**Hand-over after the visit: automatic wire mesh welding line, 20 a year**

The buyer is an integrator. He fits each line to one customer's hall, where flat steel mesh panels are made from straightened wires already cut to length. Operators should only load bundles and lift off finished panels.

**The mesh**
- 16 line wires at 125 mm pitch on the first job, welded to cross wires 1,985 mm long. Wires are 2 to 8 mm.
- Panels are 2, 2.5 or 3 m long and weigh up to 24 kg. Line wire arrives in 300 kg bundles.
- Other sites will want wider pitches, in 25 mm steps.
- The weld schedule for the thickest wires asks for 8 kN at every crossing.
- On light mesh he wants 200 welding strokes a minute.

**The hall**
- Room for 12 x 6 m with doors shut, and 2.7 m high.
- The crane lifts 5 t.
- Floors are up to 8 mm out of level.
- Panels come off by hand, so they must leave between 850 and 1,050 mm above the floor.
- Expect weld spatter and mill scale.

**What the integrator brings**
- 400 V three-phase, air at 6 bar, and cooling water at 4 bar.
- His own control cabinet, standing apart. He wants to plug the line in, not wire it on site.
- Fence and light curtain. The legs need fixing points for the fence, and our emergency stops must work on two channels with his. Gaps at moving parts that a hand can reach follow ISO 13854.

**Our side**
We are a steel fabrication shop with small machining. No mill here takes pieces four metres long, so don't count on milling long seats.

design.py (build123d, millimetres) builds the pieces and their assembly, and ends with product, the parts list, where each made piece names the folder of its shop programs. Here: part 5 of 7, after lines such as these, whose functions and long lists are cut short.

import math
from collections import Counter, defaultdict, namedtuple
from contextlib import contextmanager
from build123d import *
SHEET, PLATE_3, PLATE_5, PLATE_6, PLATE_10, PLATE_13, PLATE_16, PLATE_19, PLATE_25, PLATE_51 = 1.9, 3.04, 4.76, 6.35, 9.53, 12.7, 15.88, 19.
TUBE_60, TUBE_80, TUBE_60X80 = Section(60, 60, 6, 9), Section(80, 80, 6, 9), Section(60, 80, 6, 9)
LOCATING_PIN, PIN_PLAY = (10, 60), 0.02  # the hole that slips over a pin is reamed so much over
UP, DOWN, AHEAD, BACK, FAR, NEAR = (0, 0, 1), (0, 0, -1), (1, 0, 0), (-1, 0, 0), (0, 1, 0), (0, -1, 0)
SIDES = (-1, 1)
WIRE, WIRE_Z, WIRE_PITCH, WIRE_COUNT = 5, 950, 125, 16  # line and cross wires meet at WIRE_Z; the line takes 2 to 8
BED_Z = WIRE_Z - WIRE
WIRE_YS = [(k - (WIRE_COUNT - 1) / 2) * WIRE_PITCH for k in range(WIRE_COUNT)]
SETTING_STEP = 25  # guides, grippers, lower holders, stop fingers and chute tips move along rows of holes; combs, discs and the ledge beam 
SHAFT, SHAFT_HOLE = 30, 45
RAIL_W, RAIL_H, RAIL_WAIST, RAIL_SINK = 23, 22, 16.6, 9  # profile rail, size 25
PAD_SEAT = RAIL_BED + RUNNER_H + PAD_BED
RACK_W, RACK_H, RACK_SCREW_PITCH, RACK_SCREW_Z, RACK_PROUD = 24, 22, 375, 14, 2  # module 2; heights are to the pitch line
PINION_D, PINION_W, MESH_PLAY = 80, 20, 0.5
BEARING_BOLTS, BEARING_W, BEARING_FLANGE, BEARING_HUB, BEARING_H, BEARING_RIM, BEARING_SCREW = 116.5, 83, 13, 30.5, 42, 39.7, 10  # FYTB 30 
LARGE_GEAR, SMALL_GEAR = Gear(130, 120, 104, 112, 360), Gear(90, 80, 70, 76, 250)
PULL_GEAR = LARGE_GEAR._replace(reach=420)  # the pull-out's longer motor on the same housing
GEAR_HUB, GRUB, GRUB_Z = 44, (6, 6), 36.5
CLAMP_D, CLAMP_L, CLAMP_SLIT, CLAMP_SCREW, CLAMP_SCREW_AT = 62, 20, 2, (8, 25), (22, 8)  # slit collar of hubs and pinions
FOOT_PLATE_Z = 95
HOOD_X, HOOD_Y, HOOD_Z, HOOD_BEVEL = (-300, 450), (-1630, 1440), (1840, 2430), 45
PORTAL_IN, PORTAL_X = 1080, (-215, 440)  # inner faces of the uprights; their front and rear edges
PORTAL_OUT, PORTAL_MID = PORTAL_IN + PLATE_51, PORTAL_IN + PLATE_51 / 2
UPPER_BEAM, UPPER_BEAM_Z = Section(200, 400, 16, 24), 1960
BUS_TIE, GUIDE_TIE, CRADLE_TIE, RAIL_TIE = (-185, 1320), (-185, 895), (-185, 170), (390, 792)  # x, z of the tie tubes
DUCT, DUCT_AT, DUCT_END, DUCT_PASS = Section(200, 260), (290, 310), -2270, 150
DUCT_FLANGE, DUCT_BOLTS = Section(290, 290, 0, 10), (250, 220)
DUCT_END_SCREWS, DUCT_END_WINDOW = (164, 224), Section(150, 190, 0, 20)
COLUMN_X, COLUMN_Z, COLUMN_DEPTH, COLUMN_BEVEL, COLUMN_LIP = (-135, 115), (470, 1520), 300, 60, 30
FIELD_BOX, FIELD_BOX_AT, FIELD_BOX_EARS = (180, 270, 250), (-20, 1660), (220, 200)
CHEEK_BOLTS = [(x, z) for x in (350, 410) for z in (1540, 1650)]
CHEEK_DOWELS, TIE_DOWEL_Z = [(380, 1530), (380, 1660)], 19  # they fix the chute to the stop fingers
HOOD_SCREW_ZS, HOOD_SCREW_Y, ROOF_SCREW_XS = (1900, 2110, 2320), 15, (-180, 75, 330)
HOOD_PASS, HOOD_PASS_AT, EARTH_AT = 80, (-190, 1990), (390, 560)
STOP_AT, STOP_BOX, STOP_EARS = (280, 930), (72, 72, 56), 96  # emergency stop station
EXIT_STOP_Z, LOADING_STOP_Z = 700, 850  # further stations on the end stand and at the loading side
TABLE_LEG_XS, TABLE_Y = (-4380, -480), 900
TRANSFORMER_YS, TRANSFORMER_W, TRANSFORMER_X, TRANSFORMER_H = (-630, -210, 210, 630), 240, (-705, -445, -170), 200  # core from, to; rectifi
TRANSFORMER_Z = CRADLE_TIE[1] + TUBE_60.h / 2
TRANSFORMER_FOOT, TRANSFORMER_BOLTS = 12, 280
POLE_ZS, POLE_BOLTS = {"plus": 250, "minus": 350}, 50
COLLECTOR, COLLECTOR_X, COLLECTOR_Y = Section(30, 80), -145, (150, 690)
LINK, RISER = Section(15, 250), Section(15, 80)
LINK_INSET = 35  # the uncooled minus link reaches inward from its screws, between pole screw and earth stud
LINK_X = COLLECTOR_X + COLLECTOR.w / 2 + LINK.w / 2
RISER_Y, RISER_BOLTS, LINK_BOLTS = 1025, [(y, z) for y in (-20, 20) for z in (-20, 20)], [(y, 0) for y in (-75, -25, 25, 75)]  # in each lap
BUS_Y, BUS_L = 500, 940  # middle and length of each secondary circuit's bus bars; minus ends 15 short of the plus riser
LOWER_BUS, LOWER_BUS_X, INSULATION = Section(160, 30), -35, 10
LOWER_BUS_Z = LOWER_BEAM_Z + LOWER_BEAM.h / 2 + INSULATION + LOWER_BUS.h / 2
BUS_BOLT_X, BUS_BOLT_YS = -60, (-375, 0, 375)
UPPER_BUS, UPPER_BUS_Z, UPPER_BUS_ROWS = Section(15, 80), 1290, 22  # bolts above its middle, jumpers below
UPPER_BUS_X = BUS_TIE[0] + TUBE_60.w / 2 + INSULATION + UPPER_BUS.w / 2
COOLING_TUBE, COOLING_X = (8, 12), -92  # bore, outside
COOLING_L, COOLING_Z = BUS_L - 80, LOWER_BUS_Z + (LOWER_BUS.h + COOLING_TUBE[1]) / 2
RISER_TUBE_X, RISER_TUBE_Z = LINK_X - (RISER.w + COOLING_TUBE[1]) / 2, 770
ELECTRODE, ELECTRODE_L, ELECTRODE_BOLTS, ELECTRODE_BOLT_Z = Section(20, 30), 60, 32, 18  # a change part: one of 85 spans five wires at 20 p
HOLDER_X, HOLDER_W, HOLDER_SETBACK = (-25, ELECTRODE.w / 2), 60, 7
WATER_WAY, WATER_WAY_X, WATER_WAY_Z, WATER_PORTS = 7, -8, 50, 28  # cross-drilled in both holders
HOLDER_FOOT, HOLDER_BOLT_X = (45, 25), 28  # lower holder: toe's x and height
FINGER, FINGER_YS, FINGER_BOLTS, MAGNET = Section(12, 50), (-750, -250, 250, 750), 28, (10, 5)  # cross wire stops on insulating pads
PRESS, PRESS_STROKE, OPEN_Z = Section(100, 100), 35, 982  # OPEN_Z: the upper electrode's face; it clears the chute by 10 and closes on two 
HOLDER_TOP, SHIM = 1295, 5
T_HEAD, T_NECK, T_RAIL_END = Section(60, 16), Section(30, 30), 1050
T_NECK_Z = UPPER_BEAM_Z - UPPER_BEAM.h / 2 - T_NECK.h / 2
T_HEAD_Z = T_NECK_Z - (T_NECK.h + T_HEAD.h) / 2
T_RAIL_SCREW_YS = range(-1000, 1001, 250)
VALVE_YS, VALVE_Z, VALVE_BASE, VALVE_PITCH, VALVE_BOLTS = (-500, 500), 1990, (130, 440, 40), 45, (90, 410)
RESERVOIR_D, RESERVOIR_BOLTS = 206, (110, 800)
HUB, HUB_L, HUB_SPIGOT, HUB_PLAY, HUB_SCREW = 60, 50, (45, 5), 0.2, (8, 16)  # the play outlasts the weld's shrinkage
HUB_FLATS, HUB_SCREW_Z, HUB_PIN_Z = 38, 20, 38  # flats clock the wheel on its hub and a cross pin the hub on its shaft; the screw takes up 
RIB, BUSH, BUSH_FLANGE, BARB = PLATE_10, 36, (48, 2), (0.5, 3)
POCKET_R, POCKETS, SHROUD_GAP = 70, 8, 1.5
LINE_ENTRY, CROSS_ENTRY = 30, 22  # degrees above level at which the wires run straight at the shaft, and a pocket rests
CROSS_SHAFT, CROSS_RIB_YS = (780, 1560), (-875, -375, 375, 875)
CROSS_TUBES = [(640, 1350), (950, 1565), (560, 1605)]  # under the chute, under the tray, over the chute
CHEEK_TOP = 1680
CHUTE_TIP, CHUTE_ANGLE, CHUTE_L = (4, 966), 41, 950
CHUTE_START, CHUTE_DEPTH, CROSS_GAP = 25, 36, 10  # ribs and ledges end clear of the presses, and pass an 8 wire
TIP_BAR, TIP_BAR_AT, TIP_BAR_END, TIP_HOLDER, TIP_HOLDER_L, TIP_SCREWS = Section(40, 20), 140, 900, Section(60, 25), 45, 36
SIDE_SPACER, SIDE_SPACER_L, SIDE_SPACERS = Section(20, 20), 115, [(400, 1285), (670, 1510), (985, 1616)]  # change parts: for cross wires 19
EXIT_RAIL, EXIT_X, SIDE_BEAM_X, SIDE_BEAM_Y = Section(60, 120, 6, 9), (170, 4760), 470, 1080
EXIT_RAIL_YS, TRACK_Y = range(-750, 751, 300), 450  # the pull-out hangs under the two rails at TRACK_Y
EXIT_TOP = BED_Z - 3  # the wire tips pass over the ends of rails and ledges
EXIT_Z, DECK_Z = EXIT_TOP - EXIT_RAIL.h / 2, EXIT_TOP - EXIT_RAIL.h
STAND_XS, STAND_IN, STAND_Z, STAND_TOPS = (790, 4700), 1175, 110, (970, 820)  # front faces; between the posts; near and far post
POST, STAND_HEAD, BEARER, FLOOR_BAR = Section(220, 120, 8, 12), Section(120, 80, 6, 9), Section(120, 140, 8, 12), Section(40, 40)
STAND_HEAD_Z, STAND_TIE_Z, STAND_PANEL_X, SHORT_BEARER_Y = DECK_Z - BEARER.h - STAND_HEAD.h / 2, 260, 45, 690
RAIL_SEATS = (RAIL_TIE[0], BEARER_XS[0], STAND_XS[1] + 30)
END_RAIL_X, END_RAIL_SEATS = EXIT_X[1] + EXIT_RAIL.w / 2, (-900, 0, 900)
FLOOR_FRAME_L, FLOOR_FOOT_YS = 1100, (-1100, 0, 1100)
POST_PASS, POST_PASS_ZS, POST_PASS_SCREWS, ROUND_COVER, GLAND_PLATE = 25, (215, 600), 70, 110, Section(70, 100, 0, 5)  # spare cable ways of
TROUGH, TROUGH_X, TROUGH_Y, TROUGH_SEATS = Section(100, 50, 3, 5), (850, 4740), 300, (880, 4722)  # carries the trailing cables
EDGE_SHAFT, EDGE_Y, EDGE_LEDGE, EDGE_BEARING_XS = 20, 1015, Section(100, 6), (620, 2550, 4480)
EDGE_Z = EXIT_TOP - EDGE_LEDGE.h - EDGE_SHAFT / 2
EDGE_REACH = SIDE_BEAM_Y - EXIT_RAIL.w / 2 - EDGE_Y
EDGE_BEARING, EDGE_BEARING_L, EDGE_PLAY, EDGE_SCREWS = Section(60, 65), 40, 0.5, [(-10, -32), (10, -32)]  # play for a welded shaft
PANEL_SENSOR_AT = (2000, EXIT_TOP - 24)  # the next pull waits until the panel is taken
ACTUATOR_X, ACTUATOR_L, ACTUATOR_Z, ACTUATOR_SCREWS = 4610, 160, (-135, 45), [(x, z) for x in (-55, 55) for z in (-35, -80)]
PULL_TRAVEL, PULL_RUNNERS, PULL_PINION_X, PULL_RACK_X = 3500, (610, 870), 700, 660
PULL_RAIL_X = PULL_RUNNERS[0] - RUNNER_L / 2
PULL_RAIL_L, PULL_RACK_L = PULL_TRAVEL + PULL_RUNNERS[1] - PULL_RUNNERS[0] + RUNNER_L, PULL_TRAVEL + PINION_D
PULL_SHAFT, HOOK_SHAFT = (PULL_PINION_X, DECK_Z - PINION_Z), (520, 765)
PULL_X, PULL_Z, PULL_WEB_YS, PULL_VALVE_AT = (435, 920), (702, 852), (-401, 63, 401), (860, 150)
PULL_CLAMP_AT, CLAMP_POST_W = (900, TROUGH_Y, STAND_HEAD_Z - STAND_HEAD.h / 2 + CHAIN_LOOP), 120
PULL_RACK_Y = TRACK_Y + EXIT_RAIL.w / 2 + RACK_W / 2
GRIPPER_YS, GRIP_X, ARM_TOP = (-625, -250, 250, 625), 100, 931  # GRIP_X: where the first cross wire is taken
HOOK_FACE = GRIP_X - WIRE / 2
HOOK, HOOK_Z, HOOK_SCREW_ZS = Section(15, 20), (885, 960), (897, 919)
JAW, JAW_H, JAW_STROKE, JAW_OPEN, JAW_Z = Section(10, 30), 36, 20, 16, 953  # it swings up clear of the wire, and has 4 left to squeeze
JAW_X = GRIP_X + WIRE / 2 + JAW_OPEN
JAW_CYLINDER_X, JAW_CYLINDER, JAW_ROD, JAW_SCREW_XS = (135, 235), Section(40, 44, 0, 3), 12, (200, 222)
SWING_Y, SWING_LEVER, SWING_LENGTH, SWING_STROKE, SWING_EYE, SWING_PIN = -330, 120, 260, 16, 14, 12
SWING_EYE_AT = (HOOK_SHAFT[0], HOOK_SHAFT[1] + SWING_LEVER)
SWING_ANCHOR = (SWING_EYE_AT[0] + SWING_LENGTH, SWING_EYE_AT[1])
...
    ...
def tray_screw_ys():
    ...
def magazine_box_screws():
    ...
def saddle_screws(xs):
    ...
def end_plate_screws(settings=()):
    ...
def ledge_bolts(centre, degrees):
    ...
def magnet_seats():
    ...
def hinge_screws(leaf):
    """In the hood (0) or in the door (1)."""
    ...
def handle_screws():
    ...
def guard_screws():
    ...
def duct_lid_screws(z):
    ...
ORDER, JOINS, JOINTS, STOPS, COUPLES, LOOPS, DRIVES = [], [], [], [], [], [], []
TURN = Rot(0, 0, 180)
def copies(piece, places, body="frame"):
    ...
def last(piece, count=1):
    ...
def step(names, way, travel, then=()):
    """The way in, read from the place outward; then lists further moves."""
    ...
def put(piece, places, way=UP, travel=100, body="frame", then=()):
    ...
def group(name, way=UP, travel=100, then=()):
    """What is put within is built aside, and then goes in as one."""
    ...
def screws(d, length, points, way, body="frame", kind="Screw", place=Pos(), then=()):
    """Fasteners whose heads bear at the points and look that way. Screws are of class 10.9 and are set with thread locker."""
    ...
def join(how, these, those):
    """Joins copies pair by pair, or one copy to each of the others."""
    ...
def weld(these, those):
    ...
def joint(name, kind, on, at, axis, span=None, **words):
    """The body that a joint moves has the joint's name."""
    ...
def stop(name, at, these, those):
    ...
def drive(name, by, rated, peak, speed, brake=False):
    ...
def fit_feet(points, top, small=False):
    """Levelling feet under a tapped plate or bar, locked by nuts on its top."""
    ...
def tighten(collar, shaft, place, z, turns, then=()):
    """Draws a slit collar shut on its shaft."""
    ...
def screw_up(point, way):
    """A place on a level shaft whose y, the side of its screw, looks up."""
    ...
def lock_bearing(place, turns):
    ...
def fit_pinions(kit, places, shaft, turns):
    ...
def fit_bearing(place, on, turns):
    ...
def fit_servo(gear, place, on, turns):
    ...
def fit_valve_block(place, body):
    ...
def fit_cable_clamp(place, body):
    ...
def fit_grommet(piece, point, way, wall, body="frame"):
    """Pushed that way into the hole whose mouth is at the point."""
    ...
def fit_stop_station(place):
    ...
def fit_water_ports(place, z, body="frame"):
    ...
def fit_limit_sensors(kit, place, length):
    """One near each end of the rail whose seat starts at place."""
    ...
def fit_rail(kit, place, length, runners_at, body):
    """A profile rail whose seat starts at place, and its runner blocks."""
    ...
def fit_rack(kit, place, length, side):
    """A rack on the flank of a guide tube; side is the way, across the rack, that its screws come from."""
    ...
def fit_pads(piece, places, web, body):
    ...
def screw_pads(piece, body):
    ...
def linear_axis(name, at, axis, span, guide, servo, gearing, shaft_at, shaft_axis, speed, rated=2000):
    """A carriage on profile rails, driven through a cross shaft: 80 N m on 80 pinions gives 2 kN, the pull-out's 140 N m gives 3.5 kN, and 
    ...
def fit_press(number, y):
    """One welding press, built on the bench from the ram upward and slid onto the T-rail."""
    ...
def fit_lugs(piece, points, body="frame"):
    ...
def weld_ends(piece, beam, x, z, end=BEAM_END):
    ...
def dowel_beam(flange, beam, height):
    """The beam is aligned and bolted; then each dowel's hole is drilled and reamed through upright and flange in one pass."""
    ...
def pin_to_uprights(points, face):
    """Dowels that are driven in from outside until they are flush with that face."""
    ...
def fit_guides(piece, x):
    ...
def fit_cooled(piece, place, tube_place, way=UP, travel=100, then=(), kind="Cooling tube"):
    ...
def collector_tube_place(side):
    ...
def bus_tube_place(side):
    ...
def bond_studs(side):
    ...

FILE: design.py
def erect_welding_circuit():
    """Two secondary circuits of two transformers each: minus to the lower electrodes, plus up the risers to the presses."""
    bus_top, link_back = LOWER_BUS_Z + LOWER_BUS.h / 2, LINK_X + LINK.w / 2
    halves = [s * BUS_Y for s in SIDES]
    put("Transformer", [Pos(0, y, TRANSFORMER_Z) for y in TRANSFORMER_YS])
    screws(8, 20, [(x, y, TRANSFORMER_Z + TRANSFORMER_FOOT) for x in (TABLE_LEG_XS[1], CRADLE_TIE[0]) for _, y, _ in transformer_bolts()], UP)
    plus, minus = ([Pos(COLLECTOR_X, 0, z) * Rot(turn, 0, 0) for turn in (180, 0)] for z in POLE_ZS.values())
    for s, place in zip(SIDES, plus):
        fit_cooled("Plus collector", place, collector_tube_place(s), AHEAD, kind="Plus tube")
    put("Minus collector", minus, AHEAD)
    screws(10, 45, [(x + COLLECTOR.w, y + v, TRANSFORMER_Z + z) for y in TRANSFORMER_YS for x, v, z in pole_bolts()], AHEAD, kind="Contact screw")
    for s in SIDES:
        for stud in bond_studs(s):
            put("Earth stud", [stud], heading(stud, UP))
    put("Lower bus insulator", [Pos(0, y, LOWER_BUS_Z - (LOWER_BUS.h + INSULATION) / 2) for y in halves])
    for y in halves:
        fit_cooled("Lower bus", Pos(0, y, LOWER_BUS_Z), facing((COOLING_X, y, COOLING_Z), FAR, UP))
    screws(10, 55, [(BUS_BOLT_X, y + v, bus_top) for y in halves for v in BUS_BOLT_YS], UP, kind="Insulated bolt")
    put("Minus link", [Pos(LINK_X, LINK_INSET - BUS_Y, 0) * TURN, Pos(LINK_X, BUS_Y - LINK_INSET, 0)], UP, 600)
    screws(10, 35, [(LINK_X - LINK.w / 2, y + v, LOWER_BUS_Z) for y in halves for v, _ in LINK_BOLTS], BACK, kind="Contact screw")
    screws(10, 45, [(link_back, y + v, POLE_ZS["minus"]) for y in halves for v, _ in LINK_BOLTS], AHEAD, kind="Contact screw")
    put("Upper bus insulator", [Pos(UPPER_BUS_X - (UPPER_BUS.w + INSULATION) / 2, y, UPPER_BUS_Z + UPPER_BUS_ROWS) for y in halves], AHEAD)
    for s, piece in zip(SIDES, ("Near upper bus", "Far upper bus")):
        fit_cooled("Plus riser", Pos(LINK_X, s * RISER_Y, 0), facing((RISER_TUBE_X, s * RISER_Y, RISER_TUBE_Z), UP, (0, -s, 0)), AHEAD, 5, [(0, 0, 1200)], "Riser tube")
        fit_cooled(piece, Pos(UPPER_BUS_X, 0, UPPER_BUS_Z), bus_tube_place(s), UP, 150, kind="Plus tube")
    screws(8, 35, [(UPPER_BUS_X + UPPER_BUS.w / 2, y + v, UPPER_BUS_Z + UPPER_BUS_ROWS) for y in halves for v in BUS_BOLT_YS], AHEAD, kind="Insulated bolt")
    for length, lap in ((45, POLE_ZS["plus"]), (35, UPPER_BUS_Z)):
        screws(10, length, [(link_back, s * RISER_Y + y, lap + z) for s in SIDES for y, z in RISER_BOLTS], AHEAD, kind="Contact screw")
    fit_lugs("Angled jumper lug", [(UPPER_BUS_X - UPPER_BUS.w / 2, y, UPPER_BUS_Z - UPPER_BUS_ROWS) for y in WIRE_YS])
    for k, y in enumerate(WIRE_YS):
        with group(f"lower electrode {k + 1}"):
            put("Lower holder", [Pos(0, y, BED_Z)])
            put("Electrode", [Pos(0, y, BED_Z) * Rot(180, 0, 0)])
            screws(8, 30, [(HOLDER_X[0], v, BED_Z - ELECTRODE_BOLT_Z) for v in about(y, ELECTRODE_BOLTS)], BACK)
            fit_water_ports(Pos(0, y, BED_Z), -WATER_WAY_Z)
    screws(8, 45, [(HOLDER_BOLT_X, v, bus_top + HOLDER_FOOT[1]) for v in pairs(WIRE_YS, SETTING_STEP)], UP)
    fit_guides("Wire guide", GUIDE_TIE[0])
    seat = Pos(GUIDE_TIE[0], 0, GUIDE_TIE[1] + TUBE_60.h / 2)
    put("Finger insulator", [seat * Pos(0, y, 0) for y in FINGER_YS])
    seat *= Pos(0, 0, SHIM)
    fingers = put("Stop finger", [seat * Pos(0, y, 0) for y in FINGER_YS])
    screws(5, 65, finger_bolts(FINGER_YS), UP, kind="Insulated bolt", place=seat * Pos(0, 0, FINGER.h))
    join("glue", put("Magnet", [seat * Pos(0, y, 0) * facing(finger_tip(), BACK) for y in FINGER_YS], AHEAD), fingers)


def setting_range(number):
    """How far a press slides when those on either side are pushed together against the uprights."""
    return [PRESS.h * (number - 0.5) - PORTAL_IN - WIRE_YS[number - 1], PORTAL_IN - PRESS.h * (WIRE_COUNT - number + 0.5) - WIRE_YS[number - 1]]


def erect_press_beam():
    presses = {}
    with group("press beam", UP, 1600):
        weld_ends("Upper beam flange", put("Upper beam", [Pos(0, 0, UPPER_BEAM_Z)]), 0, UPPER_BEAM_Z)
        put("Press rail neck", [Pos(0, 0, T_NECK_Z)], DOWN)
        rail = put("Press rail", [Pos(0, 0, T_HEAD_Z)], DOWN)
        screws(10, 60, [(0, y, T_HEAD_Z - T_HEAD.h / 2) for y in T_RAIL_SCREW_YS], DOWN, kind="Sunk screw")
        for y in sorted(WIRE_YS, key=abs):
            number = WIRE_YS.index(y) + 1
            aside = {f"setting {other}": setting_range(other)[other > number] for other in range(1, WIRE_COUNT + 1) if other != number}
            joint(f"setting {number}", "slide", "frame", (0, y, T_HEAD_Z), FAR, setting_range(number), after=aside, holds_by=[f"Clamping lever-{len(presses) + 1}", rail[0]])
            presses[number] = fit_press(number, y)
        put("Valve terminal", valve_places(), BACK)
        screws(8, 55, [spot(place, (u, v, VALVE_BASE[2])) for place in valve_places() for u, v in square(*VALVE_BOLTS)], BACK)
        seat = Pos(0, 0, UPPER_BEAM_Z + UPPER_BEAM.h / 2)
        put("Air reservoir", [seat])
        screws(10, 25, [(x, y, 10) for x, y in square(*RESERVOIR_BOLTS)], UP, place=seat)
    for number, cap in presses.items():
        for k, s in enumerate(SIDES):
            stop(f"setting {number}", setting_range(number)[k], cap, presses.get(number + s, f"Upright-{k + 1}"))
    dowel_beam("Upper beam flange", UPPER_BEAM, UPPER_BEAM_Z)


def valve_places():
    return [facing((-UPPER_BEAM.w / 2, y, VALVE_Z), BACK, UP) for y in VALVE_YS]


def beside_ribs(shaft, ribs):
    """The places, along a shaft, of the bushes' flange faces, where the wheels begin."""
    return [shaft * Pos(0, 0, z + RIB / 2 + BUSH_FLANGE[1]) for z in ribs]


def fit_wheels(piece, thickness, places, ribs, on, turns, way=UP):
    """A bush in each rib, and beside it a wheel that is welded to its hub."""
    axis = heading(places[0], UP)
    join("snap", put("Shaft bush", places, axis, 30, on), ribs)
    for k, place in enumerate(places):
        with group(f"{turns} wheel {k + 1}", way, 250):
            hub = put("Wheel hub", [place * Pos(0, 0, thickness)], body=turns)
            weld(put(piece, [place], against(axis), 30, turns), hub)


def lock_wheels(thickness, places, shaft, turns):
    way = heading(places[0], AHEAD)
    join("press", screws(*LOCATING_PIN, [spot(place, (-HUB / 2, 0, thickness + HUB_PIN_Z)) for place in places], way, turns, "Dowel"), shaft)
    screws(*HUB_SCREW, [spot(place, (SHAFT / 2 + HUB_SCREW[1], 0, thickness + HUB_SCREW_Z)) for place in places], way, turns, "Set screw")


def tip_bar_place():
    x, z = on_chute(TIP_BAR_AT, -CHUTE_DEPTH)
    return Pos(x, 0, z) * Rot(0, -CHUTE_ANGLE, 0)


def fit_chute_tips():
    """One opposite each stop finger, and the two wire sensors on the far rib."""
    for y in FINGER_YS:
        seat = tip_bar_place() * Pos(0, y, 0)
        put("Tip holder", [seat], heading(seat, UP))
        screws(6, 40, tip_holder_screws(), UP, place=seat)
    put("Chute tip", [Pos(0, y, 0) for y in FINGER_YS], NEAR, 20)
    screws(6, 20, [(x, y - PLATE_6 / 2, z) for y in FINGER_YS for x, z in tip_screws()], NEAR)
    face = CROSS_RIB_YS[-1] + RIB / 2
    put("Bundle sensor", [Pos(x, face, z) * Rot(0, -slope, 90) for (x, z), slope in cross_sensors()], FAR)
    screws(5, 45, [(x, face + SENSOR_DEPTH, z) for x, z in cross_sensor_screws()], FAR)


def cross_servo_place():
    return facing((CROSS_SHAFT[0], -PORTAL_OUT - PLATE_16, CROSS_SHAFT[1]), NEAR, DOWN)


def make_cross_wire_shaft():
    return wheel_shaft((-PORTAL_OUT - PLATE_16 - BEARING_H, PORTAL_OUT + PLATE_16 + SMALL_GEAR.depth + CLAMP_L), CROSS_RIB_YS, PLATE_6)


def erect_cross_wire_feeder():
    name, (x, z) = "cross wire separator", CROSS_SHAFT
    cheek_y = PORTAL_OUT + PLATE_16 / 2
    with group("cross wire feeder", heading(tip_bar_place(), AHEAD), 500):
        ribs = copies("Chute rib", [Pos(0, y, 0) for y in CROSS_RIB_YS])
        tubes = copies("Cross feeder tube", [Pos(u, 0, v) for u, v in CROSS_TUBES])
        cheeks = copies("Feeder cheek", [Pos(0, s * cheek_y, 0) for s in SIDES])
        step(cheeks[:1], UP, 0)
        weld(step(tubes, FAR, 100), cheeks[:1])
        for rib, y in zip(ribs, CROSS_RIB_YS):
            weld(step([rib], FAR, cheek_y - y), tubes[:2])
            weld(put("Chute ledge", [Pos(0, y, 0)], FAR, cheek_y - y), tubes[2:])
        weld(step(cheeks[1:], FAR, 100), tubes)
        weld(put("Tip bar", [tip_bar_place()], heading(tip_bar_place(), DOWN)), ribs)
        fit_chute_tips()
        axle = facing((x, 0, z), NEAR, UP) * Rot(0, 0, CROSS_ENTRY)
        wheels = beside_ribs(axle, [-y for y in CROSS_RIB_YS])
        fit_wheels("Pocket disc", PLATE_6, wheels, ribs, "frame", name)
        shaft = put("Cross wire shaft", [axle], FAR, 2500, name)
        lock_bearing(fit_bearing(screw_up((x, PORTAL_OUT + PLATE_16, z), FAR), "frame", name), name)
        servo = fit_servo(SMALL_GEAR, cross_servo_place(), "frame", name)
        tighten(servo[1], shaft, cross_servo_place(), SMALL_GEAR.depth + 1, name)
        lock_wheels(PLATE_6, wheels, shaft, name)
        (inner, outer), (run, rise) = about(CROSS_RIB_YS[-1], RIB), polar((0, 0), 1.5 * CHUTE_L, CHUTE_ANGLE)
        for s in SIDES:
            put("Chute spacer", [Pos(u, s * (outer + SIDE_SPACER_L / 2), v) for u, v in SIDE_SPACERS], (0, s, 0), 30)
            put("Chute side plate", [Pos(0, s * (outer + SIDE_SPACER_L + PLATE_6 / 2), 0)], UP, 30, then=[(run, 0, rise)])
            for y, way in ((inner, -s), (outer + SIDE_SPACER_L + PLATE_6, s)):
                screws(8, 20, [(u, s * y, v) for u, v in SIDE_SPACERS], (0, way, 0))
        put("Servo guard", [Pos(0, -cheek_y, CHEEK_TOP)])
        screws(6, 12, [(u, -cheek_y, CHEEK_TOP + PLATE_3) for u in guard_screw_xs()], UP, kind="Button screw")
    for s in SIDES:
        screws(10, 35, [(u, s * (PORTAL_OUT + PLATE_16), v) for u, v in CHEEK_BOLTS], (0, s, 0))
    pin_to_uprights(CHEEK_DOWELS, PORTAL_OUT + PLATE_16)  # reamed through cheek and upright once the chute is aligned
    joint(name, "hinge", "frame", (x, 0, z), NEAR)
    drive(name, servo, 50, 120, 600, brake=True)


def fit_stand(name, x, bearers, wall, cover, lids=()):
    middle, post_x, post_y = x + BEARER.w / 2, x + POST.w / 2, STAND_IN + POST.h / 2
    floor_z, floor_xs = STAND_Z + FLOOR_BAR.h / 2, (x + FLOOR_BAR.w / 2, x + FLOOR_FRAME_L - FLOOR_BAR.w / 2)
    with group(name, AHEAD, 500):
        tie = put("Stand tie", [Pos(middle, 0, STAND_TIE_Z)])
        panel = weld(put(wall, [Pos(x + STAND_PANEL_X, 0, 0)]), tie)
        head = weld(put("Stand head", [Pos(middle, 0, STAND_HEAD_Z)]), panel)
        posts = []
        for piece, s, top in zip(("Near post", "Far post"), SIDES, STAND_TOPS):
            posts += weld(put(piece, [Pos(post_x, s * post_y, 0)], (0, s, 0)), tie + head)
            weld(put("Post cap", [Pos(post_x, s * post_y, top)]), posts[-1:])
        weld(put(bearers, [Pos(middle, 0, DECK_Z - BEARER.h / 2) * turn for turn in ([Pos(), TURN] if bearers == "Short bearer" else [Pos()])]), head)
        front = weld(put("Floor cross bar", [Pos(floor_xs[0], 0, floor_z)], DOWN), posts)
        sides = weld(put("Floor side bar", [Pos(x, s * (STAND_IN - FLOOR_BAR.w / 2), floor_z) for s in SIDES], DOWN), posts)
        weld(sides, front)
        weld(put("Floor cross bar", [Pos(floor_xs[1], 0, floor_z)], AHEAD), sides)
        fit_feet([(u, y) for u in floor_xs for y in FLOOR_FOOT_YS], STAND_Z + FLOOR_BAR.h, small=True)
        face = -STAND_IN - POST.h
        for piece, seat, thickness, points, size, kind in ((cover, face, SHEET, post_screws(), (6, 12), "Button screw"),
                                                           ("Post head plate", face, PLATE_13, head_plate_screws(), (8, 25), "Screw"),
                                                           ("Hand hole cover", face - PLATE_13, PLATE_10, hand_cover_screws(), (6, 20), "Screw"),
                                                           *((lid, face - SHEET, PLATE_6, pass_screws([z]), (6, 20), "Screw") for lid, z in zip(lids, POST_PASS_ZS))):
            put(piece, [Pos(post_x, seat - thickness / 2, 0)], NEAR)
            screws(*size, [(post_x + u, seat - thickness, z) for u, z in points], NEAR, kind=kind)


def pullout_servo_place():
    return facing((PULL_SHAFT[0], PULL_WEB_YS[1] - PLATE_13 / 2, PULL_SHAFT[1]), NEAR)


def fit_gripper(number, y, swing):
    name = f"exit jaw {number}"
    with group(f"exit gripper {number}", (0, math.copysign(1, y), 0) if abs(y) > TRACK_Y else UP, 200):
        arm = put("Gripper arm", [Pos(0, y, 0)], body=swing)
        unit = step(copies("Jaw cylinder", [Pos(0, y, JAW_Z)], swing) + copies("Jaw cylinder rod", [Pos(0, y, JAW_Z)], name), UP, 60)
        screws(6, 55, [(x, y, JAW_Z + JAW_CYLINDER.h / 2) for x in JAW_SCREW_XS], UP, swing)
        put("Gripper jaw", [Pos(JAW_X, y, JAW_Z)], UP, body=name)
        screws(6, 20, [(JAW_X, y, JAW_Z)], BACK, name, "Sunk screw")
        put("Gripper hook", [Pos(HOOK_FACE - HOOK.w / 2, y, 0)], BACK, body=swing)
        screws(6, 25, [(HOOK_FACE - HOOK.w, y, z) for z in HOOK_SCREW_ZS], BACK, swing)
    joint(name, "slide", swing, (JAW_CYLINDER_X[0], y, JAW_Z), BACK, [0, JAW_STROKE])
    drive(name, unit, 430, 480, 100)
    return arm


def fit_pullout():
    name, turns, swing = "pull-out", "pull-out shaft", "gripper swing"
    shaft_at, hook_at = ((x, 0, z) for x, z in (PULL_SHAFT, HOOK_SHAFT))
    eye, anchor = ((x, SWING_Y, z) for x, z in (SWING_EYE_AT, SWING_ANCHOR))
    with group("pull-out carriage"):
        floor = put("Pullout floor", [Pos(0, 0, PULL_Z[0])], body=name)
        webs = weld(put("Pullout web", [Pos(0, y, 0) for y in PULL_WEB_YS], body=name), floor)
        weld(put("Swing anchor", [Pos(0, swing_plate_y(), 0)], body=name), floor)
        weld(put("Clamp post", [Pos(*PULL_CLAMP_AT[:2], PULL_Z[0])], body=name), floor)
        for s, web in zip(SIDES, webs[::2]):
            fit_pads("Pullout pad", [facing((x, s * TRACK_Y, DECK_Z - PAD_SEAT), DOWN, (s, 0, 0)) for x in PULL_RUNNERS], [web], name)
        fit_valve_block(pullout_valve_place(), name)
        fit_cable_clamp(Pos(PULL_CLAMP_AT), name)
        bearings = [(fit_bearing(screw_up(along(at, FAR, s * (PULL_WEB_YS[2] - PLATE_13 / 2)), (0, -s, 0)), name, body), body) for s in SIDES for at, body in ((shaft_at, turns), (hook_at, swing))]
        servo = fit_servo(PULL_GEAR, pullout_servo_place(), name, turns)
        shaft = put("Pullout shaft", [facing(shaft_at, FAR)], FAR, 1000, turns)
        tighten(servo[1], shaft, pullout_servo_place(), LARGE_GEAR.depth + 1, turns)
        pinions = fit_pinions("Pullout", [screw_up(along(shaft_at, FAR, s * PULL_RACK_Y), (0, s, 0)) for s in SIDES], shaft, turns)
        put("Swing lever", [Pos(0, swing_plate_y(), 0)], body=swing)
        for k in (1, 2):
            fit_gripper(k + 1, GRIPPER_YS[k], swing)
        hook_shaft = put("Hook shaft", [Pos(hook_at)], FAR, 1100, swing)
        for place, body in bearings:
            lock_bearing(place, body)
        for k in (0, 3):
            fit_gripper(k + 1, GRIPPER_YS[k], swing)
        join("press", screws(*CROSS_PIN, [(HOOK_SHAFT[0] + CROSS_PIN[1] / 2, y, HOOK_SHAFT[1]) for y in (*GRIPPER_YS, swing_plate_y())], BACK, swing, "Dowel"), hook_shaft)
        cylinder = step(copies("Swing cylinder", [Pos(anchor)], "swing cylinder") + copies("Swing cylinder rod", [Pos(eye)], "swing stroke"), UP, 100)
        for at, body in ((anchor, name), (eye, swing)):
            put("Shoulder screw", [facing(along(at, FAR, SHOULDER / 2), NEAR)], NEAR, 40, body)
    for s in SIDES:
        with group("near track" if s < 0 else "far track"):
            put("Track rail", [Pos(0, s * TRACK_Y, EXIT_Z)])
            seat = facing((PULL_RAIL_X, s * TRACK_Y, DECK_Z), DOWN)
            if s > 0:
                fit_limit_sensors("Pullout", seat, PULL_RAIL_L)
            guide = fit_rail("Pullout", seat, PULL_RAIL_L, [x - PULL_RAIL_X for x in PULL_RUNNERS], name)
            toothed = fit_rack("Pullout", facing((PULL_RACK_X, s * PULL_RACK_Y, DECK_Z - RACK_PROUD), DOWN), PULL_RACK_L, -s)
    screw_pads("Pullout pad", name)
    linear_axis(name, (PULL_PINION_X, 0, DECK_Z - RAIL_H), AHEAD, [0, PULL_TRAVEL], guide, servo, [pinions[1], toothed[0]], shaft_at, NEAR, 1350, rated=3500)
    joint(swing, "hinge", name, hook_at, NEAR, [0, round(math.degrees(math.asin(SWING_STROKE / SWING_LEVER)), 1)])
    joint("swing cylinder", "hinge", name, anchor, NEAR, [-1, 1])
    joint("swing stroke", "slide", "swing cylinder", eye, BACK, [0, SWING_STROKE])
    LOOPS.append({"between": ["swing stroke", swing], "at": eye, "axis": NEAR})
    drive("swing stroke", cylinder, 2800, 3000, 80)

def fit_side_beam(s):
    """A side beam with the pivoting rail that carries the panel's edge, and folds down so that hands can take the panel."""
    name = "near edge rail" if s < 0 else "far edge rail"
    turn, y = TURN if s < 0 else Pos(), s * EDGE_Y
    hub = screw_up((ACTUATOR_X, y, EDGE_Z), BACK)
    with group(name + " with beam"):
        shaft = put("Edge shaft", [facing((0, y, EDGE_Z), AHEAD)], body=name)
        for x in EDGE_BEARING_XS:
            put("Edge bearing", [Pos(x, y, EDGE_Z) * turn], AHEAD, ACTUATOR_X + EDGE_BEARING_L - x)
        weld(put("Edge ledge", [Pos(x, y - s * (EDGE_LEDGE.w / 2 - 5), EXIT_TOP - EDGE_LEDGE.h / 2) for x in EDGE_BEARING_XS[:2]], body=name), shaft)  # in stitches
        unit = copies("Rotary actuator", [Pos(ACTUATOR_X, y, EDGE_Z) * turn]) + copies("Rotary actuator hub", [hub], name)
        tighten(step(unit, AHEAD, 120)[1], shaft, hub, ACTUATOR_L / 2 + 1, name)
        put("Side beam", [Pos(0, s * SIDE_BEAM_Y, EXIT_Z)], (0, s, 0))
        screws(6, 70, [(x, y + s * (EDGE_REACH - EDGE_BEARING.w), z) for x, z in edge_screws()], (0, -s, 0))
        screws(6, 80, [(x, y - s * EDGE_REACH, z) for x, z in pattern((ACTUATOR_X, EDGE_Z), ACTUATOR_SCREWS)], (0, -s, 0))
    joint(name, "hinge", "frame", (EDGE_BEARING_XS[1], y, EDGE_Z), (s, 0, 0), [0, 90])
    drive(name, unit, 100, 100, 90)


def erect_exit_table():
    fit_stand("first exit stand", STAND_XS[0], "Short bearer", "First stand panel", "First post cover", ("Round cover", "Gland plate"))
    under = STAND_HEAD_Z - STAND_HEAD.h / 2 - TROUGH.h
    put("Cable trough", [Pos(0, TROUGH_Y, under + TROUGH.h / 2)], AHEAD, 300)
    fit_stand("end stand", STAND_XS[1], "End bearer", "Stand panel", "Post cover")
    for x, s in zip(TROUGH_SEATS, SIDES):
        screws(6, 10, [(x, TROUGH_Y, under + TROUGH.h - TROUGH.wall)], DOWN, then=[(0, 0, -TROUGH.h), (-300 * s, 0, 0)])
    plain = [y for y in EXIT_RAIL_YS if abs(y) != TRACK_Y]
    with group("pull-out with tracks"):
        fit_pullout()
    put("Exit rail", [Pos(0, y, EXIT_Z) for y in plain])
    (x, z), face = PANEL_SENSOR_AT, EXIT_RAIL_YS[-1] + EXIT_RAIL.w / 2
    put("Bundle sensor", [Pos(x, face, z) * Rot(0, 0, 90)], FAR)
    screws(5, 45, [(u, face + SENSOR_DEPTH, z) for u in about(x, SENSOR_SCREWS)], FAR)
    for s in SIDES:
        fit_side_beam(s)
    put("End rail", [Pos(END_RAIL_X, 0, EXIT_Z)])
    rails = (-SIDE_BEAM_Y, *EXIT_RAIL_YS, SIDE_BEAM_Y)
    seats = ([(RAIL_SEATS[0], y) for y in EXIT_RAIL_YS] + [(RAIL_SEATS[1], y) for y in rails if abs(y) > SHORT_BEARER_Y]
             + [(RAIL_SEATS[2], y) for y in rails] + [(END_RAIL_X, y) for y in END_RAIL_SEATS])
    screws(8, 16, [(x, y, DECK_Z + EXIT_RAIL.wall) for x, y in seats], UP)


def fit_comb(name, x):
    """A comb on two slide cylinders; without air it sinks, clear of the feeder."""
    seat = Pos(x + TUBE_60X80.w / 2, 0, CROSS_BEAM_Z)
    for y in LIFTER_YS:
        unit = step(copies("Comb lifter", [seat * Pos(0, y, 0)]) + copies("Comb lifter table", [seat * Pos(0, y, 0)], name), AHEAD, 50)
    screws(6, 30, [(LIFTER.w, y, 0) for y in pairs(LIFTER_YS, LIFTER_SCREWS)], AHEAD, place=seat)
    put("Wire comb", [Pos(x + (TUBE_60X80.w + PLATE_6) / 2 + LIFTER_FACE, 0, 0)], AHEAD, body=name)
    screws(6, 16, [(LIFTER_FACE + PLATE_6, y, z) for y in LIFTER_YS for z in about(0, COMB_SCREWS)], AHEAD, name, place=seat)
    fit_valve_block(comb_valve_place(x), "frame")
    joint(name, "slide", "frame", spot(seat, (LIFTER.w / 2, LIFTER_YS[-1], 0)), UP, [0, COMB_LIFT])
    drive(name, unit, 340, 370, 100)


def erect_input_table():
    with group("input table", BACK, 150, then=[(0, 0, 700)]):
        legs, posts, plates = [], [], []
        for s in SIDES:
            y = s * TABLE_Y
            with group("near table side" if s < 0 else "far table side", FAR):
                stringer = put("Table stringer", [Pos(sum(TABLE_LEG_XS) / 2, y, STRINGER_Z)])
                for piece, x, way in zip(("Short table leg", "Long table leg"), TABLE_LEG_XS, (BACK, AHEAD)):
                    legs += weld(put(piece, [Pos(x, y, 0)], way), stringer)
                    weld(put("Table foot plate", [Pos(x, y, FOOT_PLATE_Z)], DOWN), legs[-1:])
                    plates.append((x, y))
                posts.append(weld(put("Table post", [Pos(x, y, 0) for x in CROSS_BEAM_XS]), stringer))
                if s > 0:
                    weld(put("Cable shelf", [Pos(sum(TABLE_LEG_XS) / 2, y + (TUBE_60X80.w + SHELF.w) / 2, SHELF_Z - SHELF.h / 2)], FAR), stringer)
            if s < 0:
                beams = put("Table cross beam", [Pos(x, 0, CROSS_BEAM_Z) for x in CROSS_BEAM_XS])
        end = weld(put("Table end beam", [Pos(TABLE_LEG_XS[1], 0, GUIDE_TIE[1])]), legs[1::2])
        for s, under, turn in zip(SIDES, posts, (TURN, Pos())):
            weld(beams, under)
            weld(put("Feeder guide", [Pos(FEED_RAIL_X + FEED_RAIL_L / 2, s * FEED_GUIDE_Y, FEED_SEAT - FEED_GUIDE.h / 2) * turn]), beams + end)
        feet = fit_feet([p for at in plates for p in pattern(at, TABLE_FEET)], LEG_Z)
        join("glue", feet, last("Table foot plate", len(plates)))  # wicking thread locker of medium strength, run in after levelling
        for k, x in enumerate(CROSS_BEAM_XS):
            fit_comb(f"comb lift {k + 1}", x)
        fit_guides("Entry guide", TABLE_LEG_XS[1])
        seat = Pos(TABLE_LEG_XS[1] - TUBE_60.w / 2, 0, 0)
        put("Entry ramp", [seat], BACK)
        screws(6, 10, [(-PLATE_3, y, RAMP_SCREW_Z) for y in RAMP_SCREW_YS], BACK, place=seat)
    for s in SIDES:
        screws(16, 80, [(TABLE_LEG_XS[1], s * (TABLE_Y + TUBE_60.h / 2), CRADLE_TIE[1])], (0, s, 0))


def feeder_servo_place():
    return facing((FEED_SHAFT[0], FEED_WEB_IN + PLATE_13, FEED_SHAFT[1]), FAR, DOWN)


def erect_feeder():
    name, turns, shaft_at = "feeder", "feeder shaft", (FEED_SHAFT[0], 0, FEED_SHAFT[1])
    fit_limit_sensors("Feeder", Pos(FEED_RAIL_X + FEED_RAIL_L, FEED_GUIDE_Y, FEED_SEAT) * TURN, FEED_RAIL_L)
    for s in SIDES:
        guide = fit_rail("Feeder", Pos(FEED_RAIL_X, s * FEED_GUIDE_Y, FEED_SEAT), FEED_RAIL_L, [x - FEED_RAIL_X for x in FEED_RUNNERS], name)
        toothed = fit_rack("Feeder", Pos(FEED_RACK_X, s * FEED_RACK_Y, FEED_SEAT + RACK_PROUD), FEED_RACK_L, s)
    face, grippers = FEED_BEAM[0] + TUBE_60.w / 2, {}
    with group("feeder carriage", UP, 450):
        beam = put("Feeder beam", [Pos(FEED_BEAM[0], 0, FEED_BEAM[1])], body=name)
        for s in SIDES:
            web = weld(put("Feeder web", [Pos(0, s * (FEED_WEB_IN + PLATE_13 / 2), 0)], (0, s, 0), body=name), beam)
            fit_pads("Feeder pad", [facing((x, s * FEED_GUIDE_Y, FEED_SEAT + PAD_SEAT), UP, (s, 0, 0)) for x in FEED_RUNNERS], web, name)
        fit_grommet("Hose grommet", (gripper_hose()[0], FEED_WEB_IN + PLATE_13, gripper_hose()[1]), NEAR, web, name)
        fit_valve_block(feeder_valve_place(), name)
        for k, y in enumerate(WIRE_YS):
            finger = f"feeder gripper {k + 1}"
            grippers[finger] = step(copies("Wire gripper", [Pos(face, y, 0)], name) + copies("Wire gripper finger", [Pos(face, y, 0)], finger), AHEAD, 50)
        screws(5, 45, [(face + GRIPPER.w, v, FEED_BEAM[1]) for y in WIRE_YS for v in about(y, GRIPPER_SCREWS)], AHEAD, name)
        places = [screw_up(along(shaft_at, FAR, s * FEED_RACK_Y), (0, s, 0)) for s in SIDES]
        pinions = put("Feeder pinion", places, body=turns)
        shaft = put("Feeder shaft", [facing(shaft_at, FAR)], FAR, 2300, turns)
        for pinion, place in zip(pinions, places):
            tighten(pinion, shaft, place, PINION_W / 2, turns)
        lock_bearing(fit_bearing(screw_up(along(shaft_at, NEAR, FEED_WEB_IN + PLATE_13), NEAR), name, turns), turns)
        servo = fit_servo(LARGE_GEAR, feeder_servo_place(), name, turns)
        tighten(servo[1], shaft, feeder_servo_place(), LARGE_GEAR.depth + 1, turns)
    screw_pads("Feeder pad", name)
    with group("cable arm", BACK):
        put("Cable arm", [Pos(FEED_CLAMP_AT[0], 0, 0)], body=name)
        fit_cable_clamp(Pos(FEED_CLAMP_AT), name)
    screws(6, 20, [(FEED_CLAMP_AT[0], FEED_WEB_IN + PLATE_13, z) for z in CABLE_ARM_SCREW_ZS], FAR, name)
    linear_axis(name, (FEED_SHAFT[0], 0, FEED_SEAT + RAIL_H), AHEAD, [0, FEED_TRAVEL], guide, servo, [pinions[1], toothed[0]], shaft_at, FAR, 1000)
    for (finger, unit), y in zip(grippers.items(), WIRE_YS):
        joint(finger, "slide", name, (face + GRIPPER.w / 2, y, GRIPPER_Z[0] + 12), NEAR, [0, GRIPPER_STROKE])
        drive(finger, unit, 100, 120, 50)


def erect_runways():
    """Sets both runways with their rails and racks, ties them to each other and to the portal, and hangs the chain tray on the left one."""
    outside, seat = RUNWAY_XS[0] - RUNWAY.w / 2, RUNWAY.w / 2 - RUNWAY.wall
    put("Runway spacer", [Pos(0, s * PORTAL_MID, RUNWAY_TIE_Z) for s in SIDES], BACK, 20)
    for piece, x, inward in (("Right runway", RUNWAY_XS[1], -1), ("Left runway", RUNWAY_XS[0], 1)):
        with group(piece.lower(), BACK, 300):
            beam = put(piece, [Pos(x, 0, RUNWAY_Z)])
            legs = weld(put("Runway leg", [Pos(x, y, 0) for y in RUNWAY_LEG_YS], DOWN), beam)
            weld(put("Runway foot plate", [Pos(x, y, FOOT_PLATE_Z) for y in RUNWAY_LEG_YS], DOWN), legs)
            if inward > 0:
                weld(put("Tray gusset", [Pos(outside, y, RUNWAY_UNDER) for y in RUNWAY_LEG_YS], BACK), legs)
            feet = fit_feet([p for y in RUNWAY_LEG_YS for p in pattern((x, y), square(RUNWAY_FEET))], LEG_Z)
            join("glue", feet, last("Runway foot plate", len(RUNWAY_LEG_YS)))  # as under the input table
            start = facing((x, TRANSFER_RAIL_Y, RUNWAY_TOP), UP, NEAR)
            if inward < 0:
                fit_limit_sensors("Transfer", start, TRANSFER_RAIL_L)
            fit_rail("Transfer", start, TRANSFER_RAIL_L, [TRANSFER_RAIL_Y - y for y in TRANSFER_RUNNERS[::-1]], "cross transfer")
            fit_rack("Transfer", facing((x + inward * (RUNWAY.w + RACK_W) / 2, TRANSFER_RACK_Y, RUNWAY_TOP + RACK_PROUD), UP, NEAR), TRANSFER_RACK_L, inward)
        if inward < 0:
            screws(12, 120, [(x + seat, s * PORTAL_MID, RUNWAY_TIE_Z) for s in SIDES], BACK, then=[(-RUNWAY.w, 0, 0)])
            put("Runway tie", [Pos(sum(RUNWAY_XS) / 2, RUNWAY_TIE_Y, RUNWAY_TIE_Z)], BACK)
        screws(12, 30, [(x + inward * seat, RUNWAY_TIE_Y, RUNWAY_TIE_Z)], (-inward, 0, 0), then=[(-inward * RUNWAY.w, 0, 0)])
    for piece, y in zip(("Near chain tray", "Far chain tray"), TRAY_YS):
        tray = put(piece, [Pos(outside, y, RUNWAY_UNDER)])
    fit_grommet("Tray grommet", (*TRAY_WINDOW_AT, RUNWAY_UNDER + PLATE_3), DOWN, tray)
    screws(6, 12, [(outside - PLATE_3, y, RUNWAY_UNDER + TRAY_SCREW_Z) for y in tray_screw_ys()], BACK, kind="Button screw")
    put("Chain channel", [Pos(CHAIN_X, 0, RUNWAY_UNDER + PLATE_3)])
    screws(6, 12, [(CHAIN_X, y, RUNWAY_UNDER + PLATE_3 + CHANNEL.wall) for y in CHANNEL_SCREW_YS], UP, kind="Button screw")
    put("Sheet nut", [facing((CHAIN_X, y, RUNWAY_UNDER), DOWN) for y in CHANNEL_SCREW_YS], DOWN, 20)


def magazine_servo_places():
    return {"transfer": facing((DRIVE_BRACKET_XS[1] - PLATE_13 / 2, *TRANSFER_SHAFT), BACK, NEAR),
            "comb": facing((WEB_OUT[1], *COMB_SHAFT), AHEAD, FAR),
            "pocket": facing((WEB_IN[1], *POCKET_SHAFT), BACK, UP)}


def weld_magazine_frame(name):
    left = put("Left magazine web", [Pos(WEB_OUT[0] + PLATE_13 / 2, 0, 0)], body=name)
    beams = put("Bundle beam", [Pos(0, *BUNDLE_BEAM_AT)], AHEAD, body=name) + put("Slide beam", [Pos(0, *SLIDE_BEAM_AT)], AHEAD, body=name)
    right = put("Right magazine web", [Pos(WEB_OUT[1] - PLATE_13 / 2, 0, 0)], AHEAD, body=name)
    for web, x, way in zip((left, right), RUNWAY_XS, (NEAR, FAR)):
        weld(beams, web)
        fit_pads("Transfer pad", [facing((x, y, RUNWAY_TOP + PAD_SEAT), UP, way) for y in TRANSFER_RUNNERS], web, name)
    brackets = weld(put("Drive bracket", [Pos(x, 0, 0) for x in DRIVE_BRACKET_XS], FAR, body=name), beams[:1])
    weld(put("Chain bracket", [Pos(WEB_OUT[0], 0, CHAIN_BRACKET_Z)], BACK, body=name), left)
    fit_cable_clamp(facing((CHAIN_X, CHAIN_CLAMP_Y, CHAIN_BRACKET_Z + PLATE_10), UP, FAR), name)
    for wall, x in ((left, WEB_OUT[0]), (brackets[:1], DRIVE_BRACKET_XS[0] - PLATE_13 / 2), (right, WEB_IN[1])):
        fit_grommet("Web grommet", (x, *CHAIN_PASS), AHEAD, wall, name)


def fit_ledge_beam(name):
    place = Pos(0, *LEDGE_BEAM_AT) * Rot(LEDGE_TILT, 0, 0)
    with group("ledge beam", UP, 500):
        beam = put("Ledge beam", [place], body=name)
        for x, s in zip(WEB_IN, SIDES):
            weld(put("Ledge beam end", [Pos(x - s * PLATE_19 / 2, 0, 0) * place], (s, 0, 0), body=name), beam)
        ledges = weld(put("Upper ledge", [Pos(x, 0, 0) for x in STATION_XS], DOWN, body=name), beam)
        weld(put("Funnel rod", [Pos(x - (RIB + FUNNEL_ROD.w) / 2, *FUNNEL_ROD_AT) * Rot(FUNNEL_ROD_ANGLE, 0, 0) for x in STATION_XS], BACK, body=name), ledges)
    for x, s in zip(WEB_OUT, SIDES):
        screws(16, 30, [(x, y, z) for y, z in ledge_bolts(LEDGE_BEAM_AT, 90)], (s, 0, 0), name)
    return ledges


def fit_stations(piece, xs, y, seat, name):
    """Ribs that stand on saddles, screwed along a beam."""
    ribs = []
    for k, x in enumerate(xs):
        with group(f"{piece.lower()} {k + 1}", UP, 450):
            saddle = put("Saddle", [Pos(x, y, seat)], body=name)
            ribs += weld(put(piece, [Pos(x, 0, 0)], body=name), saddle)
    screws(8, 20, [(u, y, seat + PLATE_10) for u, _ in saddle_screws(xs)], UP, name)
    return ribs


def erect_magazine():
    name, seats, length = "cross transfer", magazine_servo_places(), WEB_OUT[1] - WEB_OUT[0] + 200
    rotor, comb, pocket, turns = "magnet rotor", "comb shaft", "line wire separator", "cross transfer shaft"
    with group("magazine", UP, 300):
        weld_magazine_frame(name)
        slides = fit_stations("Wire slide", STATION_XS, SLIDE_BEAM_AT[0], SLIDE_SEAT, name)
        ledges = fit_ledge_beam(name)

        axle = facing((0, *POCKET_SHAFT), AHEAD, DOWN) * Rot(0, 0, LINE_ENTRY - 360 / POCKETS)
        wheels = beside_ribs(axle, STATION_XS)
        fit_wheels("Pocket disc", PLATE_6, wheels, slides, name, pocket, DOWN)
        pocket_servo = fit_servo(SMALL_GEAR, seats["pocket"], name, pocket)
        shaft = put("Pocket shaft", [axle], BACK, length, pocket)
        lock_bearing(fit_bearing(screw_up((WEB_OUT[0], *POCKET_SHAFT), BACK), name, pocket), pocket)
        tighten(pocket_servo[1], shaft, seats["pocket"], SMALL_GEAR.depth + 1, pocket, then=[(-100, 300, 0)])
        lock_wheels(PLATE_6, wheels, shaft, pocket)
        put("Drop sensor", [facing((x - RIB / 2, *DROP_SENSOR_AT), BACK, UP) for x in STATION_XS], BACK, body=name)
        screws(5, 12, [(x - RIB / 2 - 4, DROP_SENSOR_AT[0], z) for x in STATION_XS for z in about(DROP_SENSOR_AT[1], DROP_SENSOR_SCREWS)], BACK, name)

        axle = facing((0, *COMB_SHAFT), AHEAD, UP)
        wheels = beside_ribs(axle, STATION_XS)
        fit_wheels("Comb wheel", PLATE_6, wheels, ledges, name, comb)
        shaft = put("Comb shaft", [axle], BACK, length, comb)
        lock_bearing(fit_bearing(facing((WEB_OUT[0], *COMB_SHAFT), BACK, UP), name, comb), comb)
        comb_servo = fit_servo(SMALL_GEAR, seats["comb"], name, comb)
        tighten(comb_servo[1], shaft, seats["comb"], SMALL_GEAR.depth + 1, comb)
        lock_wheels(PLATE_6, wheels, shaft, comb)

        axle = facing((0, *ROTOR_SHAFT), AHEAD, UP)
        wheels = beside_ribs(axle, STATION_XS)
        fit_wheels("Magnet wheel", PLATE_16, wheels, slides, name, rotor)
        for seat in magnet_seats():
            join("glue", put("Pot magnet", [place * seat for place in wheels], heading(wheels[0] * seat, DOWN), 30, rotor), [f"Magnet wheel-{k + 1}" for k in range(len(wheels))])
        shaft = put("Rotor shaft", [axle], BACK, length, rotor)
        lock_bearing(fit_bearing(screw_up((WEB_OUT[1], *ROTOR_SHAFT), AHEAD), name, rotor), rotor)
        seat = facing((WEB_OUT[0], *ROTOR_SHAFT), BACK)
        motor = step(copies("Rotor motor", [seat], name) + copies("Rotor motor hub", [seat], rotor), BACK, 100)
        screws(8, 20, [(u, v, ROTOR_FLANGE[1]) for u, v in square(ROTOR_MOTOR_SCREWS)], UP, name, place=seat)
        screws(*GRUB, [(0, -SHAFT / 2 - GRUB[1], z) for z in ROTOR_GRUB_ZS], NEAR, rotor, "Set screw", seat)
        lock_wheels(PLATE_16, wheels, shaft, rotor)

        bearings = [fit_bearing(screw_up((x, *TRANSFER_SHAFT), way), name, turns) for x, way in zip(WEB_IN, (AHEAD, BACK))]
        servo = fit_servo(LARGE_GEAR, seats["transfer"], name, turns)
        shaft = put("Transfer shaft", [facing((0, *TRANSFER_SHAFT), AHEAD)], BACK, length, turns)
        for place in bearings:
            lock_bearing(place, turns)
        tighten(servo[1], shaft, seats["transfer"], LARGE_GEAR.depth + 1, turns)
        pinions = fit_pinions("Transfer", [screw_up((x - s * (RUNWAY.w + RACK_W) / 2, *TRANSFER_SHAFT), (s, 0, 0)) for x, s in zip(RUNWAY_XS, SIDES)], shaft, turns)
        put("Drive cover", [Pos()], body=name)
        screws(6, 12, [(x, y, DRIVE_BRACKET_Z[1] + SHEET) for x in DRIVE_BRACKET_XS for y in DRIVE_COVER_SCREW_YS], UP, name, "Button screw")

        fit_stations("Bundle arm", ARM_XS, BUNDLE_BEAM_AT[0], BUNDLE_SEAT, name)
        put("Bundle sensor", [Pos(x - PLATE_16 / 2, *SENSOR_AT) * TURN for x in ARM_XS], BACK, body=name)
        screws(5, 45, [(x - PLATE_16 / 2 - SENSOR_DEPTH, y, SENSOR_AT[1]) for x in ARM_XS for y in about(SENSOR_AT[0], SENSOR_SCREWS)], BACK, name)
        for piece, x in zip(("Left end plate", "Right end plate"), END_PLATE_XS):
            put(piece, [Pos(x, 0, 0)], body=name)
        screws(8, 16, [(x, BUNDLE_BEAM_AT[0] + y, BUNDLE_SEAT + PLATE_5) for x, y in end_plate_screws()], UP, name)
        put("Magazine box", [facing((WEB_OUT[0], *MAGAZINE_BOX_AT), BACK)], BACK, body=name)
        screws(6, 12, [(WEB_OUT[0] - 4, y, z) for y, z in magazine_box_screws()], BACK, name, "Button screw")
    screw_pads("Transfer pad", name)
    linear_axis(name, (sum(RUNWAY_XS) / 2, sum(TRANSFER_RUNNERS) / 2, RUNWAY_TOP + RAIL_H), NEAR, TRANSFER_RANGE, (last("Transfer runner", 2), last("End buffer", 2)),
                servo, pinions[:1] + last("Transfer rack"), (sum(RUNWAY_XS) / 2, *TRANSFER_SHAFT), AHEAD, 800)
    for axis, at, unit, speed in ((rotor, ROTOR_SHAFT, motor, 120), (comb, COMB_SHAFT, comb_servo, 600), (pocket, POCKET_SHAFT, pocket_servo, 600)):
        joint(axis, "hinge", name, (sum(RUNWAY_XS) / 2, *at), AHEAD)
        drive(axis, unit, 50, 100, speed, brake=True)


def service_place(k):
    return Pos(TABLE_LEG_XS[1], -TABLE_Y - TUBE_60.h / 2, SERVICE_ZS[k])


def fit_duct():
    x, z = DUCT_AT
    with group("duct", NEAR):
        duct = put("Duct", [Pos(x, 0, z)])
        weld(put("Plug frame", [facing((x - DUCT.w / 2 + PLATE_3, y, z), AHEAD) for y in PLUG_YS], AHEAD), duct)
        weld(put("Duct lid frame", [Pos(x, 0, z + DUCT.h / 2 - PLATE_3)], AHEAD, DUCT.w), duct)
        weld(put("Duct side", [Pos(x, 0, z)], AHEAD), duct)
        weld(put("Duct flange", [Pos(x, -PORTAL_OUT - PLATE_10 / 2, z)], FAR), duct)
        weld(put("Duct end frame", [Pos(x, DUCT_END + PLATE_6 + PLATE_10 / 2, z)], NEAR), duct)
        put("Duct end", [Pos(x, DUCT_END + PLATE_6 / 2, z)], NEAR)
        screws(8, 16, [(u, DUCT_END, v) for u, v in pattern(DUCT_AT, square(*DUCT_END_SCREWS))], NEAR)
        put("Duct lid", [Pos(x, 0, z + DUCT.h / 2)])
        screws(6, 12, duct_lid_screws(DUCT.h / 2 + SHEET), UP, kind="Button screw", place=Pos(x, 0, z))
        fit_grommet("Lead grommet", (x - DUCT.w / 2, LEAD_PASS_Y, z), AHEAD, duct)
        put("Duct plug", [facing((x - DUCT.w / 2, y, z), BACK) for y in PLUG_YS], BACK)
        screws(6, 16, [(x - DUCT.w / 2 - 4, v, z) for y in PLUG_YS for v in about(y, PLUG_SCREWS)], BACK, kind="Button screw")
        put("Welding plug", [facing((x, DUCT_END, z), NEAR, UP)], NEAR)
        screws(6, 12, [(x, DUCT_END - 4, v) for v in about(z, MAIN_PLUG_SCREWS)], NEAR, kind="Button screw")
    screws(8, 20, [(u, -PORTAL_OUT - PLATE_10, v) for u, v in pattern(DUCT_AT, square(*DUCT_BOLTS))], NEAR)


def fit_hood_door():
    """It swings on two hinges at its near edge, and two magnets in the far upright keep it shut."""
    name, pins = "hood door", [Pos(HOOD_X[0] - HINGE_LEAF, -PORTAL_MID, z) for z in HINGE_ZS]
    join("glue", put("Pot magnet", [Pos(0, PORTAL_MID, 0) * seat for seat in catch_seats()], BACK, 30), ["Upright-2"])
    with group("door with hinges", BACK):
        door = put("Hood door", [Pos(HOOD_X[0], 0, 0)], body=name)
        weld(put("Door stiffener", [Pos(HOOD_X[0] + SHEET + DOOR_STIFFENER.w / 2, 0, DOOR_STIFFENER_Z)], AHEAD, body=name), door)  # in stitches
        put("Door handle", [Pos(HOOD_X[0], *HANDLE_AT)], BACK, body=name)
        screws(6, 12, [(HOOD_X[0] + SHEET, y, z) for y, z in handle_screws()], AHEAD, name, "Button screw")
        for pin in pins:
            hinge = step(copies("Door hinge", [pin]) + copies("Door hinge leaf", [pin], name), BACK, 30)
        screws(6, 20, [(HOOD_X[0] - HINGE_LEAF, y, z) for y, z in hinge_screws(1)], BACK, name, "Sunk screw")
        put("Sheet nut", [facing((HOOD_X[0] + SHEET, y, z), AHEAD) for y, z in hinge_screws(1)], AHEAD, 20, name)
    screws(6, 20, [(HOOD_X[0] - HINGE_LEAF, y, z) for y, z in hinge_screws(0)], BACK, kind="Sunk screw")
    joint(name, "hinge", "frame", tuple(pins[0].position), UP, [0, 180])
    stop(name, 0, door[0], "Upright-2")
    stop(name, 180, *hinge[::-1])


def fit_hood():
    for s, piece in zip(SIDES, ("Near hood end", "Far hood end")):
        put(piece, [Pos()], (0, s, 0))
    put("Hood back", [Pos(HOOD_X[1], 0, 0) * TURN], AHEAD)
    screws(6, 12, [(HOOD_X[1], y, z) for s in SIDES for y in about(s * PORTAL_MID, 2 * HOOD_SCREW_Y) for z in HOOD_SCREW_ZS], AHEAD, kind="Button screw")
    screws(6, 12, [(HOOD_X[0], s * (PORTAL_MID + HOOD_SCREW_Y), z) for s in SIDES for z in HOOD_SCREW_ZS], BACK, kind="Button screw")
    fit_hood_door()
    put("Hood roof", [Pos()])
    screws(6, 12, [(x, s * PORTAL_MID, HOOD_Z[1]) for x in ROOF_SCREW_XS for s in SIDES], UP, kind="Button screw")


def outlying_stops():
    """On the end stand's far post, and on the last leg of the left and of the right runway."""
    seats = [(STAND_XS[1] + POST.w / 2, STAND_IN + POST.h, EXIT_STOP_Z), *((x, RUNWAY_LEG_YS[-1] + TUBE_80.h / 2, LOADING_STOP_Z) for x in RUNWAY_XS)]
    return [facing(seat, FAR, UP) for seat in seats]


def erect_services():
    put("Splash cover", [Pos()], (-0.8, 0, 0.6), 400)
    screws(6, 12, [(SPLASH_SCREW_X, y, SPLASH_COVER[0][1] + SHEET) for y in TRANSFORMER_YS], UP, kind="Button screw")
    put("Finger guard", [Pos(PORTAL_X[0], 0, 0)], BACK)
    screws(6, 12, [(PORTAL_X[0] - PLATE_3, y, z) for y, z in guard_screws()], BACK, kind="Button screw")
    put("Earth stud", [facing((EARTH_AT[0], -PORTAL_IN, EARTH_AT[1]), FAR)], FAR)
    fit_duct()


def erect_covers():
    for k, piece in enumerate(("Air service unit", "Water manifold")):
        put(piece, [service_place(k)], NEAR, 40)
        screws(6, 12, [(0, -4, z) for z in about(0, SERVICE_SCREWS)], NEAR, kind="Button screw", place=service_place(k))
    for s, turn in zip(SIDES, (Pos(), TURN)):
        out, y = (0, s, 0), s * PORTAL_OUT
        with group("near column" if s < 0 else "far column", out):
            cover = put("Column cover", [Pos(sum(COLUMN_X) / 2, y, sum(COLUMN_Z) / 2) * turn])
            weld(put("Column lid", [Pos(sum(COLUMN_X) / 2, y, COLUMN_Z[1]) * turn]), cover)
        screws(8, 16, [(x, y + s * SHEET, z) for x, z in column_screws()], out)
        put("Field box", [facing((FIELD_BOX_AT[0], y, FIELD_BOX_AT[1]), out)], out)
        screws(8, 16, [(x, y + s * 4, z) for x, z in pattern(FIELD_BOX_AT, square(*FIELD_BOX_EARS))], out)
        fit_stop_station(facing((STOP_AT[0], y, STOP_AT[1]), out))
    for place in outlying_stops():
        fit_stop_station(place)
    fit_hood()


# ---- Cables and hoses
# Fixed runs are tied to the frames every 300, and the three trailing loops run in cable chains

Line = namedtuple("Line", "d finish")
PRIMARY, JUMPER, EARTH = Line(40, "black rubber"), Line(18, "copper"), Line(12, "green plastic")
AXIS_LEAD, INDEX_LEAD, MOTOR_LEAD, BUS_LEAD, SENSOR_LEAD = (Line(d, "black rubber") for d in (14, 12, 10, 8, 5))
AIR_MAIN = Line(32, "grey plastic")  # 25 bore, to suit the G1 service unit
AIR_BRANCH, AIR_HOSE, THIN_HOSE, PRESS_HOSE = Line(20, "grey plastic"), Line(8, "grey plastic"), Line(6, "blue plastic"), Line(8, "white plastic")
WATER_HOSE, HOLDER_HOSE = Line(10, "black rubber"), Line(8, "blue plastic")
CABLE_BEND = 3.3  # radius, in diameters
DUCT_LANES, PLUG_WAYS = (61, -55, 19), 7  # round the primaries: radius, first angle, step; leads in one plug
UNDER_CRADLE, OVER_COLLECTORS, UNDER_STAND = 70, 440, 185  # heights at which the lines cross
PRIMARY_RISE_X, WATER_X, AIR_RISE_X, AIR_CROSS_X = -890, -793, -250, 230
LOOP_Y, LOOP_BEVEL = 380, 70  # the magazine's trailing loop
PRESS_LOOPS, PRESS_LOOP_X = ((-200, 1500), (-215, 1358)), -140  # x and lowest z of the slack for the setting range
